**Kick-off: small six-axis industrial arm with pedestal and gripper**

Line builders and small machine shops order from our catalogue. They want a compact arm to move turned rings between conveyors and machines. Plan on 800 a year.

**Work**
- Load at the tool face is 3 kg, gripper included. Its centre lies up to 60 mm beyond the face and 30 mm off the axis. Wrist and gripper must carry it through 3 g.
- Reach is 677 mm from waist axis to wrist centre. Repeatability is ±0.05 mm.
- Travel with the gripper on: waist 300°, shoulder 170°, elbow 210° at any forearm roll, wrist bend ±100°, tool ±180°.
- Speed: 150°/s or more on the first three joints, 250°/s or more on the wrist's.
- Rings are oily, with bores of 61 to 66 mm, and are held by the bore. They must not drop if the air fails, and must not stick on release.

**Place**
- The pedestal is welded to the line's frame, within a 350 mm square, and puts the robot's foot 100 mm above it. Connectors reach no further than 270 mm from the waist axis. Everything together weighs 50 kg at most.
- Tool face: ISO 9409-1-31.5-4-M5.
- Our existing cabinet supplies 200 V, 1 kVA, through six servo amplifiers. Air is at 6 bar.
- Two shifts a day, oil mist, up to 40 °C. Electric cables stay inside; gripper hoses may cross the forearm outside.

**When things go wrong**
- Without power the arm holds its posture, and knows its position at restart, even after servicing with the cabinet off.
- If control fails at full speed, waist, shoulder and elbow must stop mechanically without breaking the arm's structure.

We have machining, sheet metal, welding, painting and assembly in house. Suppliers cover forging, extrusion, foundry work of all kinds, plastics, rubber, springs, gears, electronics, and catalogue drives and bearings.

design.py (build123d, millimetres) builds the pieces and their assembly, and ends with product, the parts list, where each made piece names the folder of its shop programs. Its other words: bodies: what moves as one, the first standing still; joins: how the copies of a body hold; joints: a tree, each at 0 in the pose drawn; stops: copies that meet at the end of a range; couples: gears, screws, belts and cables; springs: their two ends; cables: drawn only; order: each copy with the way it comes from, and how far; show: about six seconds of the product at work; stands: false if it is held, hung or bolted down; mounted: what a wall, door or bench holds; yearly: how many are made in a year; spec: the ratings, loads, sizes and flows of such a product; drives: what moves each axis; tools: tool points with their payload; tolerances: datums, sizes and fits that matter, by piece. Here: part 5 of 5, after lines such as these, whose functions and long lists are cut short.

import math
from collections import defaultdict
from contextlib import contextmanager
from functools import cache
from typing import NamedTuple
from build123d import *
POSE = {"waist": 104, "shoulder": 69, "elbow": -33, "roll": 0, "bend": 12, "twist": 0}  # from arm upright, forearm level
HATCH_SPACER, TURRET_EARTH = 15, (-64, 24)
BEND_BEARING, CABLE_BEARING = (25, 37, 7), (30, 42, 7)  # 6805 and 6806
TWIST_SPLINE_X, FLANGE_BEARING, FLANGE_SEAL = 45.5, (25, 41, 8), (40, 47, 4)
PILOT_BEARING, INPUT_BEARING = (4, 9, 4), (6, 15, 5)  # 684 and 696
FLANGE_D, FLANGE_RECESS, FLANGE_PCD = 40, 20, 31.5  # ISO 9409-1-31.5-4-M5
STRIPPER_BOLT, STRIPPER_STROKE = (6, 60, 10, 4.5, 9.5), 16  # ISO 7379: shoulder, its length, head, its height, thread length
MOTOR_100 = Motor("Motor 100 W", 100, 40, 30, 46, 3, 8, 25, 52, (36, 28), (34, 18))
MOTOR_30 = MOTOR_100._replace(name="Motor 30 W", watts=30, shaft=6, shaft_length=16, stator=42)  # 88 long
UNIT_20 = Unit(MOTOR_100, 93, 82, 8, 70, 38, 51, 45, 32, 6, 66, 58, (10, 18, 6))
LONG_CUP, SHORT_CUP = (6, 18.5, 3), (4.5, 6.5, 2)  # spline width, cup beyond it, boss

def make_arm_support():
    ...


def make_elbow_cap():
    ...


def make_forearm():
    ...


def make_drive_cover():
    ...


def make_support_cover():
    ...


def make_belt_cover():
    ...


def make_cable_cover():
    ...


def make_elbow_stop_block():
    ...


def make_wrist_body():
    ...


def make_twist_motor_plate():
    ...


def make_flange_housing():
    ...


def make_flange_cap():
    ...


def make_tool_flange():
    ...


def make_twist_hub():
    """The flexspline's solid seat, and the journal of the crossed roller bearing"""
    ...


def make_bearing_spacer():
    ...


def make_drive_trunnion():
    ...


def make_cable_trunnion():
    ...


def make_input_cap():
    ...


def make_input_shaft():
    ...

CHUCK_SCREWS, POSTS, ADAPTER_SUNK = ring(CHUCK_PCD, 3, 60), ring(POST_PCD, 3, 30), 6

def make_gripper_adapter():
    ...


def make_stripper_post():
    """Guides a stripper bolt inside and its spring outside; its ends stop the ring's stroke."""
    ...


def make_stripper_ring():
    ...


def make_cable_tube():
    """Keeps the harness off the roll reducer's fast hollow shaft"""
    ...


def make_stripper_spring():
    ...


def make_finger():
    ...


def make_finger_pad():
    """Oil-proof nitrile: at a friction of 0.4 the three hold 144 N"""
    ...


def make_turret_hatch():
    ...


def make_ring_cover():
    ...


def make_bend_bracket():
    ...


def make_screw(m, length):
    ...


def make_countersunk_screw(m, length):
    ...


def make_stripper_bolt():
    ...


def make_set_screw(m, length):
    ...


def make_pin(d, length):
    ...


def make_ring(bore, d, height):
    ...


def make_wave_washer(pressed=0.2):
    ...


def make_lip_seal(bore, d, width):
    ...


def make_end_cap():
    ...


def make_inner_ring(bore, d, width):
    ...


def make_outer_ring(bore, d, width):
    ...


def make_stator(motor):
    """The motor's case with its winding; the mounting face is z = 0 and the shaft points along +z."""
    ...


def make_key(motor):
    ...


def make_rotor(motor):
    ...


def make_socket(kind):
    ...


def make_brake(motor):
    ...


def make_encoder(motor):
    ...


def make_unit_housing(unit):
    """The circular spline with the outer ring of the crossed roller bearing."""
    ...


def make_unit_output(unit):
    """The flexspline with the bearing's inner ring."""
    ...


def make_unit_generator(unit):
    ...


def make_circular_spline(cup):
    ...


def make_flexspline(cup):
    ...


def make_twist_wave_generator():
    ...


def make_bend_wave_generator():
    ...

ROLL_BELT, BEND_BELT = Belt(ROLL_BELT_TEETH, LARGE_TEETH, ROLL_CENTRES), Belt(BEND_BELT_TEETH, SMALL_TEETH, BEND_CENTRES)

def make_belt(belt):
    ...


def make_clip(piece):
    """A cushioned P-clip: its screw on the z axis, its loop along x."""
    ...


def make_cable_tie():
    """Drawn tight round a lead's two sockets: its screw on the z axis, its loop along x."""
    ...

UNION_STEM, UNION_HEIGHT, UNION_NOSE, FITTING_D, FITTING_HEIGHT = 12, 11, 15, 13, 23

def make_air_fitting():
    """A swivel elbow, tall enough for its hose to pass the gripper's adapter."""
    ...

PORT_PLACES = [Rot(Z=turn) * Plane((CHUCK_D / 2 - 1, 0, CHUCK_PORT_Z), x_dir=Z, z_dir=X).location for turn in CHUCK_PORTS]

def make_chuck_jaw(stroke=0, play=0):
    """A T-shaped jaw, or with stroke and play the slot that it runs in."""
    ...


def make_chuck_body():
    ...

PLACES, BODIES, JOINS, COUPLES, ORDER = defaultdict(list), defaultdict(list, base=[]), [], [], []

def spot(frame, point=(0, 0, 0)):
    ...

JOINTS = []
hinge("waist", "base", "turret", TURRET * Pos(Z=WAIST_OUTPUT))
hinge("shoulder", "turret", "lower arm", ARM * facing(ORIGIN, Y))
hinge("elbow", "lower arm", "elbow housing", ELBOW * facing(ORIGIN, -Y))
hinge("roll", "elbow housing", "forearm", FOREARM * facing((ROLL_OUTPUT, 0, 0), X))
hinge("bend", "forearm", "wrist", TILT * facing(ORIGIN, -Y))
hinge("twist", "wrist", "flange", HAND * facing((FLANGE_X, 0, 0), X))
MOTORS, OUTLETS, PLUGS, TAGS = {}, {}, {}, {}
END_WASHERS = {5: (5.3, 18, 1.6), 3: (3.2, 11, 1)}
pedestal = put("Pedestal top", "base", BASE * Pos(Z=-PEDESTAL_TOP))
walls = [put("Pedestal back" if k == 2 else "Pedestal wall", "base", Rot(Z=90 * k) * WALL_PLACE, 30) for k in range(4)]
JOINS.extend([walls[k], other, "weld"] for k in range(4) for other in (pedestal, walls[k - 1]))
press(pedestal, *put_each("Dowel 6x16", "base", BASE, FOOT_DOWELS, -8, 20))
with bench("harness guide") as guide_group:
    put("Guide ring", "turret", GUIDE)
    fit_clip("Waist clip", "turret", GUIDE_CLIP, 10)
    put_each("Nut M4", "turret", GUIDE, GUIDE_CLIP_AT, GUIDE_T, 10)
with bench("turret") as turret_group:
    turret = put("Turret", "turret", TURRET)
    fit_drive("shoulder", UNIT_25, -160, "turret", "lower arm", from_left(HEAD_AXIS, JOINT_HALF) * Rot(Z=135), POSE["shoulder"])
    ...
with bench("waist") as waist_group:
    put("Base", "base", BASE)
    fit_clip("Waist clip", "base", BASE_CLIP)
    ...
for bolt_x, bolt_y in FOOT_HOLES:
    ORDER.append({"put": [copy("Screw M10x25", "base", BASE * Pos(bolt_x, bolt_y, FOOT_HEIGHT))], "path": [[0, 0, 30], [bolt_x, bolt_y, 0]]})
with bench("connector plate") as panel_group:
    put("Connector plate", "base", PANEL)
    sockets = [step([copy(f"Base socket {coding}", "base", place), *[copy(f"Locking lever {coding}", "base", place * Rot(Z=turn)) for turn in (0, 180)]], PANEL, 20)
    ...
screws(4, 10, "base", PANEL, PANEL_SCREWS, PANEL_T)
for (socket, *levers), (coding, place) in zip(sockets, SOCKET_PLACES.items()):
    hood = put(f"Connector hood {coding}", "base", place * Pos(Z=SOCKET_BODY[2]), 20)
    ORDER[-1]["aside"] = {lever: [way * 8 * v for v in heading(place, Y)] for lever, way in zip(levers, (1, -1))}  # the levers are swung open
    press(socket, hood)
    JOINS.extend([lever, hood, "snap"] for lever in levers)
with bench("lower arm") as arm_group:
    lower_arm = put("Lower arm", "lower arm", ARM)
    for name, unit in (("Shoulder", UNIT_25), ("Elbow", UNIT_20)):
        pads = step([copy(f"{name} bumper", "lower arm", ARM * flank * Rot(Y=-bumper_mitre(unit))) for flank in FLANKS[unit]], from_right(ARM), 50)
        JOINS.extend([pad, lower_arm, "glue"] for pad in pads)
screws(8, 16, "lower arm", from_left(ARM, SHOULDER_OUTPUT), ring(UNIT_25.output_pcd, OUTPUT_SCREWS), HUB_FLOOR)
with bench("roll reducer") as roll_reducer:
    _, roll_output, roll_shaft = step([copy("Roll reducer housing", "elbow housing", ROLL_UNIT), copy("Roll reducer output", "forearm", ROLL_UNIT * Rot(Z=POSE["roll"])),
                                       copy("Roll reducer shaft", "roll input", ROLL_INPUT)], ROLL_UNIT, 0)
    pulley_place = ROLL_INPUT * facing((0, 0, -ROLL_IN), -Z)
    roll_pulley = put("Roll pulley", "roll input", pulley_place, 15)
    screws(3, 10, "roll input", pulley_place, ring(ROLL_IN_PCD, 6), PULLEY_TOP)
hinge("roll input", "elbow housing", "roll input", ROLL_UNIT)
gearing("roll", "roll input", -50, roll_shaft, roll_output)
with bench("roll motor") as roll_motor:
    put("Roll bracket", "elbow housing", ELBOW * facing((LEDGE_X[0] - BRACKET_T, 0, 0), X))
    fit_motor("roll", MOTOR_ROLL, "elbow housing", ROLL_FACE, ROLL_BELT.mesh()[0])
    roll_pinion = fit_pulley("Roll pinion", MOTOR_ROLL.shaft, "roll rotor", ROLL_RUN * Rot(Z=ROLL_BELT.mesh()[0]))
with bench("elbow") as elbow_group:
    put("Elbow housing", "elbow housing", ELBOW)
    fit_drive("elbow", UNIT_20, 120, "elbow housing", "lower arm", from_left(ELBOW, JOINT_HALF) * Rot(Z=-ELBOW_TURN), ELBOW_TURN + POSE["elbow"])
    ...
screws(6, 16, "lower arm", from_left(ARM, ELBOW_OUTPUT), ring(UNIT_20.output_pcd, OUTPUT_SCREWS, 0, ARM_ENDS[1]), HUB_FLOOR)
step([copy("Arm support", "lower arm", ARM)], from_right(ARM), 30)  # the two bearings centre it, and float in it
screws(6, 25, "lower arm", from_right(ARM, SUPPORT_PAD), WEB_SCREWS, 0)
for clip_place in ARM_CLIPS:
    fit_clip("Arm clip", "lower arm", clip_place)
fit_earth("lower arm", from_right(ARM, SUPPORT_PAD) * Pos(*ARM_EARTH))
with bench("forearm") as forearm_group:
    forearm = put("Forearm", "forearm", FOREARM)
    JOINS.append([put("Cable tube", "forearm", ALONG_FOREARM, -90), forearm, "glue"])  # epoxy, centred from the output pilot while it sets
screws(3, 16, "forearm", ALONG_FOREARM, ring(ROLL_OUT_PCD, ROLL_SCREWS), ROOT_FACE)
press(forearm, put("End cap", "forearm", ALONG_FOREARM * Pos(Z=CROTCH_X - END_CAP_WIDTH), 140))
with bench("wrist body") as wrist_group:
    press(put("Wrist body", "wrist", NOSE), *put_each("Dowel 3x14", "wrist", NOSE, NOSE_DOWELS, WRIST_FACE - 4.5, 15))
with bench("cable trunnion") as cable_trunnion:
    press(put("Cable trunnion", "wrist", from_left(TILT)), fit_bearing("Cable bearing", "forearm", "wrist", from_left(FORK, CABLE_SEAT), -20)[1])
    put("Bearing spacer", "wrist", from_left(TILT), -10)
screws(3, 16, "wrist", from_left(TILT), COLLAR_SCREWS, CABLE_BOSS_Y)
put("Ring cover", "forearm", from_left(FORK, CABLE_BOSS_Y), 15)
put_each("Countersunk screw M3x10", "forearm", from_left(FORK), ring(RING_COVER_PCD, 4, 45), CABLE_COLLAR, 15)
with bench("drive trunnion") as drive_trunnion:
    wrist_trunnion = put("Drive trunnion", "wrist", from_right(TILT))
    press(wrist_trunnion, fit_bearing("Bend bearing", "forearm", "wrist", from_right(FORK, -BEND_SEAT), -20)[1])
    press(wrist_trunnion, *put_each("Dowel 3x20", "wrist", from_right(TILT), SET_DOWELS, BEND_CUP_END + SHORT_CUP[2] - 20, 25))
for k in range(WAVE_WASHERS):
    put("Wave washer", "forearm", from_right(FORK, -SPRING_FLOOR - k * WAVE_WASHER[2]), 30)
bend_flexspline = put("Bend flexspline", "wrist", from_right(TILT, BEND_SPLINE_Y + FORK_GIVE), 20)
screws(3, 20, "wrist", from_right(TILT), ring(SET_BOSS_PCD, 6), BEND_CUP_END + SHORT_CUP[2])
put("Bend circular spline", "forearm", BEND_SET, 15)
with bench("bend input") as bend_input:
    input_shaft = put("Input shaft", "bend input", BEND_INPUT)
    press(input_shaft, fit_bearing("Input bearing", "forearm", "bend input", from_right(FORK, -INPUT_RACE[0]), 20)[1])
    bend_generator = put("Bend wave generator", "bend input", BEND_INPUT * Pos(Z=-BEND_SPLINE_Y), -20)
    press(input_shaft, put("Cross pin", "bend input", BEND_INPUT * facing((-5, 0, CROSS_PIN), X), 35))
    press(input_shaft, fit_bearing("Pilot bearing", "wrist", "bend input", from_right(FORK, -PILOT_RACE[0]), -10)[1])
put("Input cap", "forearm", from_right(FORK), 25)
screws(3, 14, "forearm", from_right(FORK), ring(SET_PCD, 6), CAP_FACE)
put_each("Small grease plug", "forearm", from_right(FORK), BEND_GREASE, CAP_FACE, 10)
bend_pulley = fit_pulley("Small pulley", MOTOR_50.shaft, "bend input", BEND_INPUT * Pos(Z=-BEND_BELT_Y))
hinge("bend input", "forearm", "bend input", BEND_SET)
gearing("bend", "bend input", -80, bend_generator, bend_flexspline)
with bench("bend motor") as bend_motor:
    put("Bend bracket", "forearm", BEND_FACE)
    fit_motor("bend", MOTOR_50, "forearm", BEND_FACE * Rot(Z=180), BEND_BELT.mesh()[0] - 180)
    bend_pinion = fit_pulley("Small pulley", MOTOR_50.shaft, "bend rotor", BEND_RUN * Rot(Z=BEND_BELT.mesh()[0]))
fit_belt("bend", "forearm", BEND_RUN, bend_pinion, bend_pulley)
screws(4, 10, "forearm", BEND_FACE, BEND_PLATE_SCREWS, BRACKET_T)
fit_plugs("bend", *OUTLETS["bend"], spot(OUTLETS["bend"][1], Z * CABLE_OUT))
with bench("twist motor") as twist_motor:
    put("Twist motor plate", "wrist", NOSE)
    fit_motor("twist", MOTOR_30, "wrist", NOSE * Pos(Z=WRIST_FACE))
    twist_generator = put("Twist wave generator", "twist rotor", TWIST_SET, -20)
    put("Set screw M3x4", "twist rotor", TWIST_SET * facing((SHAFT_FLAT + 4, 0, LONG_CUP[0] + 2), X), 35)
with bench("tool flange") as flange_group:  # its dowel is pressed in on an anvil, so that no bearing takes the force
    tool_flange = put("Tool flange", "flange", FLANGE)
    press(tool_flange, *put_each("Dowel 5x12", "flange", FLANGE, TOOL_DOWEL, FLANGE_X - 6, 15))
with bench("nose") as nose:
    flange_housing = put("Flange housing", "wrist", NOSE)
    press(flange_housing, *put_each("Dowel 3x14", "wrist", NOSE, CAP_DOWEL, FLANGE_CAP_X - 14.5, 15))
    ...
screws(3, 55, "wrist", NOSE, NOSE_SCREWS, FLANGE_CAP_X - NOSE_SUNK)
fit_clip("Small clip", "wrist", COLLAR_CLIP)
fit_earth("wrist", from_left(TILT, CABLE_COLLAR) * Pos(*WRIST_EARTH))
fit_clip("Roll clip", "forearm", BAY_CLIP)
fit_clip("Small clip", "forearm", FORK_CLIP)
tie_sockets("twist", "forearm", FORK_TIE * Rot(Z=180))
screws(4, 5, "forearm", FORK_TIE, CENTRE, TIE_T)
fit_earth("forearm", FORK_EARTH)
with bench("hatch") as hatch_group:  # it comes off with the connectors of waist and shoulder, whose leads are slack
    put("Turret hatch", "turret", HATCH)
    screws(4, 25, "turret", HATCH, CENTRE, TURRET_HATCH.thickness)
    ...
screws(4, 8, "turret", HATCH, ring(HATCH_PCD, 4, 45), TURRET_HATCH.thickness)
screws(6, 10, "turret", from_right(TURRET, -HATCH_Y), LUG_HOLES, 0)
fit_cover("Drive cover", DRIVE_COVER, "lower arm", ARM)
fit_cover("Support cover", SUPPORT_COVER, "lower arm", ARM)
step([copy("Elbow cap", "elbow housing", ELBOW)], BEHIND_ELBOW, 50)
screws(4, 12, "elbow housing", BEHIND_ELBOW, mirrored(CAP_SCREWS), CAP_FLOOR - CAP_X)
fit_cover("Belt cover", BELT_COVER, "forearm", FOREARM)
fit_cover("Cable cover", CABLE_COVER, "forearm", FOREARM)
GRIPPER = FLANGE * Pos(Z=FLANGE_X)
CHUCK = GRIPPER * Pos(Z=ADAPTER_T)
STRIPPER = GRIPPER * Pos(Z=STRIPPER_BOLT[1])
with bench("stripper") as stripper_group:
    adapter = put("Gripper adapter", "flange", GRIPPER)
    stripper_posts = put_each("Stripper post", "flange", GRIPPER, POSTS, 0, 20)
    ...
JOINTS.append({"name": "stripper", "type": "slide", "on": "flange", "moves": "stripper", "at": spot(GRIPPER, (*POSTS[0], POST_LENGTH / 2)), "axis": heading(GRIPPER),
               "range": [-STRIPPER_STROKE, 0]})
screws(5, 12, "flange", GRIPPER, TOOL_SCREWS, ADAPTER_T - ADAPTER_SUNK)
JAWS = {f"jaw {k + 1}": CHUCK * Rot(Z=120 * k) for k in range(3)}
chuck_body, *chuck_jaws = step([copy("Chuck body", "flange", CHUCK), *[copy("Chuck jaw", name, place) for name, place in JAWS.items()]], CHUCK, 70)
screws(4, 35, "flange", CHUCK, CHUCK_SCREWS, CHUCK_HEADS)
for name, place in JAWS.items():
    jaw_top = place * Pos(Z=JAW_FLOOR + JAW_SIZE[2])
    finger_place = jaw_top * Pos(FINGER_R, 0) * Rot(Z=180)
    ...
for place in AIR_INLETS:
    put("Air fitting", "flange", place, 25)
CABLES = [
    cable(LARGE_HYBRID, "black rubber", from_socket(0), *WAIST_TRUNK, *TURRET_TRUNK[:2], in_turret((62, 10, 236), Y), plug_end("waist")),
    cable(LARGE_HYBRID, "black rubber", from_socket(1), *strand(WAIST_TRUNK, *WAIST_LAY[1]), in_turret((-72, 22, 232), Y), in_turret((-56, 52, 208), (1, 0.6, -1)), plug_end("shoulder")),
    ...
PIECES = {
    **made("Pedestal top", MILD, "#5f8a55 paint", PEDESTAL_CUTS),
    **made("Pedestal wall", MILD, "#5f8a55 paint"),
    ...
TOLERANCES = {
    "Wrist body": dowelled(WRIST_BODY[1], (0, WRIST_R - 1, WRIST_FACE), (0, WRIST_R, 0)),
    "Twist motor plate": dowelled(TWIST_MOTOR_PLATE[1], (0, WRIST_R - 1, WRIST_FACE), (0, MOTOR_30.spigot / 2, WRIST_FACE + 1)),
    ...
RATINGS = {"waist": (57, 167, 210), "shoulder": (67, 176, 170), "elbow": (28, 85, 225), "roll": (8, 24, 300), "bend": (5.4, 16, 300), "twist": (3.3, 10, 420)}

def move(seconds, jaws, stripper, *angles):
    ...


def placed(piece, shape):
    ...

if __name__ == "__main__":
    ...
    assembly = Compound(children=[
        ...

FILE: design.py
        *placed("Motor 100 W brake", make_brake(MOTOR_100)),  # Motor 100 W brake
        *placed("Motor 100 W encoder", make_encoder(MOTOR_100)),  # Motor 100 W encoder
        *placed("Motor 100 W rotor", make_rotor(MOTOR_100)),  # Motor 100 W rotor
        *placed("Small key", make_key(MOTOR_100)),  # Small key
        *placed("Elbow wave generator", make_unit_generator(UNIT_20)),  # Elbow wave generator
        *placed("Small end washer", make_ring(*END_WASHERS[3])),  # Small end washer
        *placed("Elbow reducer output", make_unit_output(UNIT_20)),  # Elbow reducer output
        *placed("Elbow reducer housing", make_unit_housing(UNIT_20)),  # Elbow reducer housing
        *placed("Elbow stop block", make_elbow_stop_block()),  # Elbow stop block
        *placed("Roll belt", make_belt(ROLL_BELT)),  # Roll belt
        *placed("Set screw M6x6", make_set_screw(6, 6)),  # Set screw M6x6
        *placed("Arm support", make_arm_support()),  # Arm support
        *placed("Forearm", make_forearm()),  # Forearm
        *placed("Cable tube", make_cable_tube()),  # Cable tube
        *placed("End cap", make_end_cap()),  # End cap
        *placed("Twist motor plate", make_twist_motor_plate()),  # Twist motor plate
        *placed("Motor 30 W stator", make_stator(MOTOR_30)),  # Motor 30 W stator
        *placed("Motor 30 W brake", make_brake(MOTOR_30)),  # Motor 30 W brake
        *placed("Motor 30 W encoder", make_encoder(MOTOR_30)),  # Motor 30 W encoder
        *placed("Motor 30 W rotor", make_rotor(MOTOR_30)),  # Motor 30 W rotor
        *placed("Twist wave generator", make_twist_wave_generator()),  # Twist wave generator
        *placed("Set screw M3x4", make_set_screw(3, 4)),  # Set screw M3x4
        *placed("Flange housing", make_flange_housing()),  # Flange housing
        *placed("Flange bearing outer ring", make_outer_ring(*FLANGE_BEARING)),  # Flange bearing outer ring
        *placed("Flange bearing inner ring", make_inner_ring(*FLANGE_BEARING)),  # Flange bearing inner ring
        *placed("Flange cap", make_flange_cap()),  # Flange cap
        *placed("Flange seal", make_lip_seal(*FLANGE_SEAL)),  # Flange seal
        *placed("Tool flange", make_tool_flange()),  # Tool flange
        *placed("Twist hub", make_twist_hub()),  # Twist hub
        *placed("Twist flexspline", make_flexspline(LONG_CUP)),  # Twist flexspline
        *placed("Twist circular spline", make_circular_spline(LONG_CUP)),  # Twist circular spline
        *placed("Wrist body", make_wrist_body()),  # Wrist body
        *placed("Dowel 3x14", make_pin(3, 14)),  # Dowel 3x14
        *placed("Cable bearing outer ring", make_outer_ring(*CABLE_BEARING)),  # Cable bearing outer ring
        *placed("Cable bearing inner ring", make_inner_ring(*CABLE_BEARING)),  # Cable bearing inner ring
        *placed("Cable trunnion", make_cable_trunnion()),  # Cable trunnion
        *placed("Bend bearing outer ring", make_outer_ring(*BEND_BEARING)),  # Bend bearing outer ring
        *placed("Bend bearing inner ring", make_inner_ring(*BEND_BEARING)),  # Bend bearing inner ring
        *placed("Bearing spacer", make_bearing_spacer()),  # Bearing spacer
        *placed("Drive trunnion", make_drive_trunnion()),  # Drive trunnion
        *placed("Dowel 3x18", make_pin(3, 18)),  # Dowel 3x18
        *placed("Dowel 3x20", make_pin(3, 20)),  # Dowel 3x20
        *placed("Wave washer", make_wave_washer()),  # Wave washer
        *placed("Ring cover", make_ring_cover()),  # Ring cover
        *placed("Small clip", make_clip("Small clip")),  # Small clip
        *placed("Pilot bearing outer ring", make_outer_ring(*PILOT_BEARING)),  # Pilot bearing outer ring
        *placed("Pilot bearing inner ring", make_inner_ring(*PILOT_BEARING)),  # Pilot bearing inner ring
        *placed("Bend flexspline", make_flexspline(SHORT_CUP)),  # Bend flexspline
        *placed("Bend circular spline", make_circular_spline(SHORT_CUP)),  # Bend circular spline
        *placed("Input cap", make_input_cap()),  # Input cap
        *placed("Input bearing outer ring", make_outer_ring(*INPUT_BEARING)),  # Input bearing outer ring
        *placed("Input bearing inner ring", make_inner_ring(*INPUT_BEARING)),  # Input bearing inner ring
        *placed("Input shaft", make_input_shaft()),  # Input shaft
        *placed("Bend wave generator", make_bend_wave_generator()),  # Bend wave generator
        *placed("Cross pin", make_pin(2, 10)),  # Cross pin
        *placed("Bend bracket", make_bend_bracket()),  # Bend bracket
        *placed("Bend belt", make_belt(BEND_BELT)),  # Bend belt
        *placed("Cable tie", make_cable_tie()),  # Cable tie
        *placed("Power socket", make_socket("Power")),  # Power socket
        *placed("Signal socket", make_socket("Signal")),  # Signal socket
        *placed("Spacer sleeve", make_ring(4.3, 8, HATCH_SPACER)),  # Spacer sleeve
        *placed("Turret hatch", make_turret_hatch()),  # Turret hatch
        *placed("Drive cover", make_drive_cover()),  # Drive cover
        *placed("Support cover", make_support_cover()),  # Support cover
        *placed("Elbow cap", make_elbow_cap()),  # Elbow cap
        *placed("Belt cover", make_belt_cover()),  # Belt cover
        *placed("Cable cover", make_cable_cover()),  # Cable cover
        *placed("Dowel 5x12", make_pin(5, 12)),  # Dowel 5x12
        *placed("Gripper adapter", make_gripper_adapter()),  # Gripper adapter
        *placed("Chuck body", make_chuck_body()),  # Chuck body
        *placed("Chuck jaw", make_chuck_jaw()),  # Chuck jaw
        *placed("Finger", make_finger()),  # Finger
        *placed("Finger pad", make_finger_pad()),  # Finger pad
        *placed("Air fitting", make_air_fitting()),  # Air fitting
        *placed("Stripper post", make_stripper_post()),  # Stripper post
        *placed("Stripper spring", make_stripper_spring()),  # Stripper spring
        *placed("Stripper ring", make_stripper_ring()),  # Stripper ring
        *placed("Stripper bolt", make_stripper_bolt()),  # Stripper bolt
        *placed("Countersunk screw M3x10", make_countersunk_screw(3, 10)),  # Countersunk screw M3x10
        *placed("Countersunk screw M4x8", make_countersunk_screw(4, 8)),  # Countersunk screw M4x8
        *placed("Screw M3x6", make_screw(3, 6)),  # Screw M3x6
        *placed("Screw M3x8", make_screw(3, 8)),  # Screw M3x8
        *placed("Screw M3x10", make_screw(3, 10)),  # Screw M3x10
        *placed("Screw M3x12", make_screw(3, 12)),  # Screw M3x12
        *placed("Screw M3x14", make_screw(3, 14)),  # Screw M3x14
        *placed("Screw M3x16", make_screw(3, 16)),  # Screw M3x16
        *placed("Screw M3x18", make_screw(3, 18)),  # Screw M3x18
        *placed("Screw M3x20", make_screw(3, 20)),  # Screw M3x20
        *placed("Screw M3x55", make_screw(3, 55)),  # Screw M3x55
        *placed("Screw M4x5", make_screw(4, 5)),  # Screw M4x5
        *placed("Screw M4x6", make_screw(4, 6)),  # Screw M4x6
        *placed("Screw M4x8", make_screw(4, 8)),  # Screw M4x8
        *placed("Screw M4x10", make_screw(4, 10)),  # Screw M4x10
        *placed("Screw M4x12", make_screw(4, 12)),  # Screw M4x12
        *placed("Screw M4x25", make_screw(4, 25)),  # Screw M4x25
        *placed("Screw M4x35", make_screw(4, 35)),  # Screw M4x35
        *placed("Screw M5x12", make_screw(5, 12)),  # Screw M5x12
        *placed("Screw M5x25", make_screw(5, 25)),  # Screw M5x25
        *placed("Screw M5x30", make_screw(5, 30)),  # Screw M5x30
        *placed("Screw M6x10", make_screw(6, 10)),  # Screw M6x10
        *placed("Screw M6x16", make_screw(6, 16)),  # Screw M6x16
        *placed("Screw M6x25", make_screw(6, 25)),  # Screw M6x25
        *placed("Screw M8x16", make_screw(8, 16)),  # Screw M8x16
        *placed("Screw M8x20", make_screw(8, 20)),  # Screw M8x20
        *placed("Screw M10x25", make_screw(10, 25)),  # Screw M10x25
    ])

product = {
    "name": "Six-axis industrial arm, 3 kg",
    "yearly": 800,
    "pieces": PIECES,
    "bodies": dict(BODIES),
    "joins": JOINS,
    "tolerances": TOLERANCES,
    # the arm's own ranges; with this gripper the controller ends the bend at 115, keeps the hand off the pedestal,
    # and turns roll and twist together no further than the hoses' bight allows, about 360 either way
    "joints": JOINTS,
    "stops": [{"joint": "stripper", "at": 0, "between": [stripper_bolts[0], stripper_posts[0]]},
              {"joint": "stripper", "at": -STRIPPER_STROKE, "between": [stripper_ring, stripper_posts[0]]}],
    "springs": [{"copy": spring, "from": ["flange", spot(CHUCK, (*at, 0))], "to": ["stripper", spot(STRIPPER, (*at, 0))]} for spring, at in zip(stripper_springs, POSTS)],
    "couples": COUPLES,
    "drives": [*[{"joint": axis, "by": MOTORS[axis], "rated": rated, "peak": peak, "speed": speed, "brake": True} for axis, (rated, peak, speed) in RATINGS.items()],
               *[{"joint": name, "by": [chuck_body, jaw], "rated": 120, "peak": 140, "speed": 40} for name, jaw in zip(JAWS, chuck_jaws)]],
    "tools": [{"on": tool_flange, "at": spot(GRIPPER), "payload_kg": 3}],
    # Rails, all from the control cabinet (200 V, 1 kVA), which also holds the breaker, a fuse a rail, the six amplifiers and the two-channel stop circuit;
    # a stop opens the motor contactors and drops the brake rail.
    #   motors    200 V three-phase, one amplifier each, on 0.5 mm2 (200 W) and 0.25 mm2 ETFE cores; base sockets and power plugs bear 8.5 A a pin
    #   brakes    24 V, 1.7 A in all, one output each
    #   encoders  5 V, 0.9 A in all, one serial input each
    #   backup    3.6 V, 0.2 mA: Battery -> Backup board (diode, fuse, resistor) -> both base sockets -> the six encoders
    #   earth     1.5 mm2, 0.04 ohm to the wrist: Base socket B -> connector plate -> a screw of its own in base, turret, lower arm, elbow housing, forearm and wrist
    #   air       6 bar, two lines from the valve by the cabinet: connector plate -> elbow -> chuck
    # One hybrid cable an axis runs from Base socket A (axes 1 to 3) or B (4 to 6): its phases and earth to the Power plug,
    # its eight screened brake and encoder cores to the Signal plug. Cores and screen take 3.9 mm (200 W: 4.4), the jacket 0.5 a side.
    # The twist motor has a lead for each of its two sockets. The motors draw:
    #   waist and shoulder 2.1 A, 6.5 A peak; elbow and roll 0.9 A, 2.8 A peak; bend 0.6 A, 2 A peak; twist 0.45 A, 1.3 A peak
    "cables": CABLES,
    "order": ORDER,
    "show": [move(0.3, 1, 1, *POSE.values()), move(0.8, 1, 1, 104, 30, -25, 0, -35, 0), move(1.4, 1, 1, -20, -10, 10, -70, -40, -60),
             move(1, 1, 1, -70, 35, 25, 0, 10, -180), move(0.3, -1, 0, -70, 35, 25, 0, 10, -180), move(1.5, -1, 0, 104, 30, -25, 0, -35, 0), move(0.8, 0, 0, *POSE.values())],
    "stands": False,
    "mounted": walls,  # welded to the frame of the line
    "spec": {"grams": 30000 + 900 + 13200,  # the arm, and estimates for gripper and pedestal
             "volts": 200,
             "mates": [[tool_flange, f"PCD {FLANGE_PCD}"]],
             "loads": [{"on": tool_flange, "newtons": 90, "way": [0, 0, -1], "at": spot(GRIPPER)}],  # the payload at 3 g
             "flows": [{"of": "air", "bar": 6, "in": spot(inlet, (UNION_NOSE - 2, 0, UNION_HEIGHT)), "out": spot(CHUCK * port, (0, 0, -5)), "bore": 2}
                       for inlet, port in zip(PLACES["Air union"], PORT_PLACES)]},
}
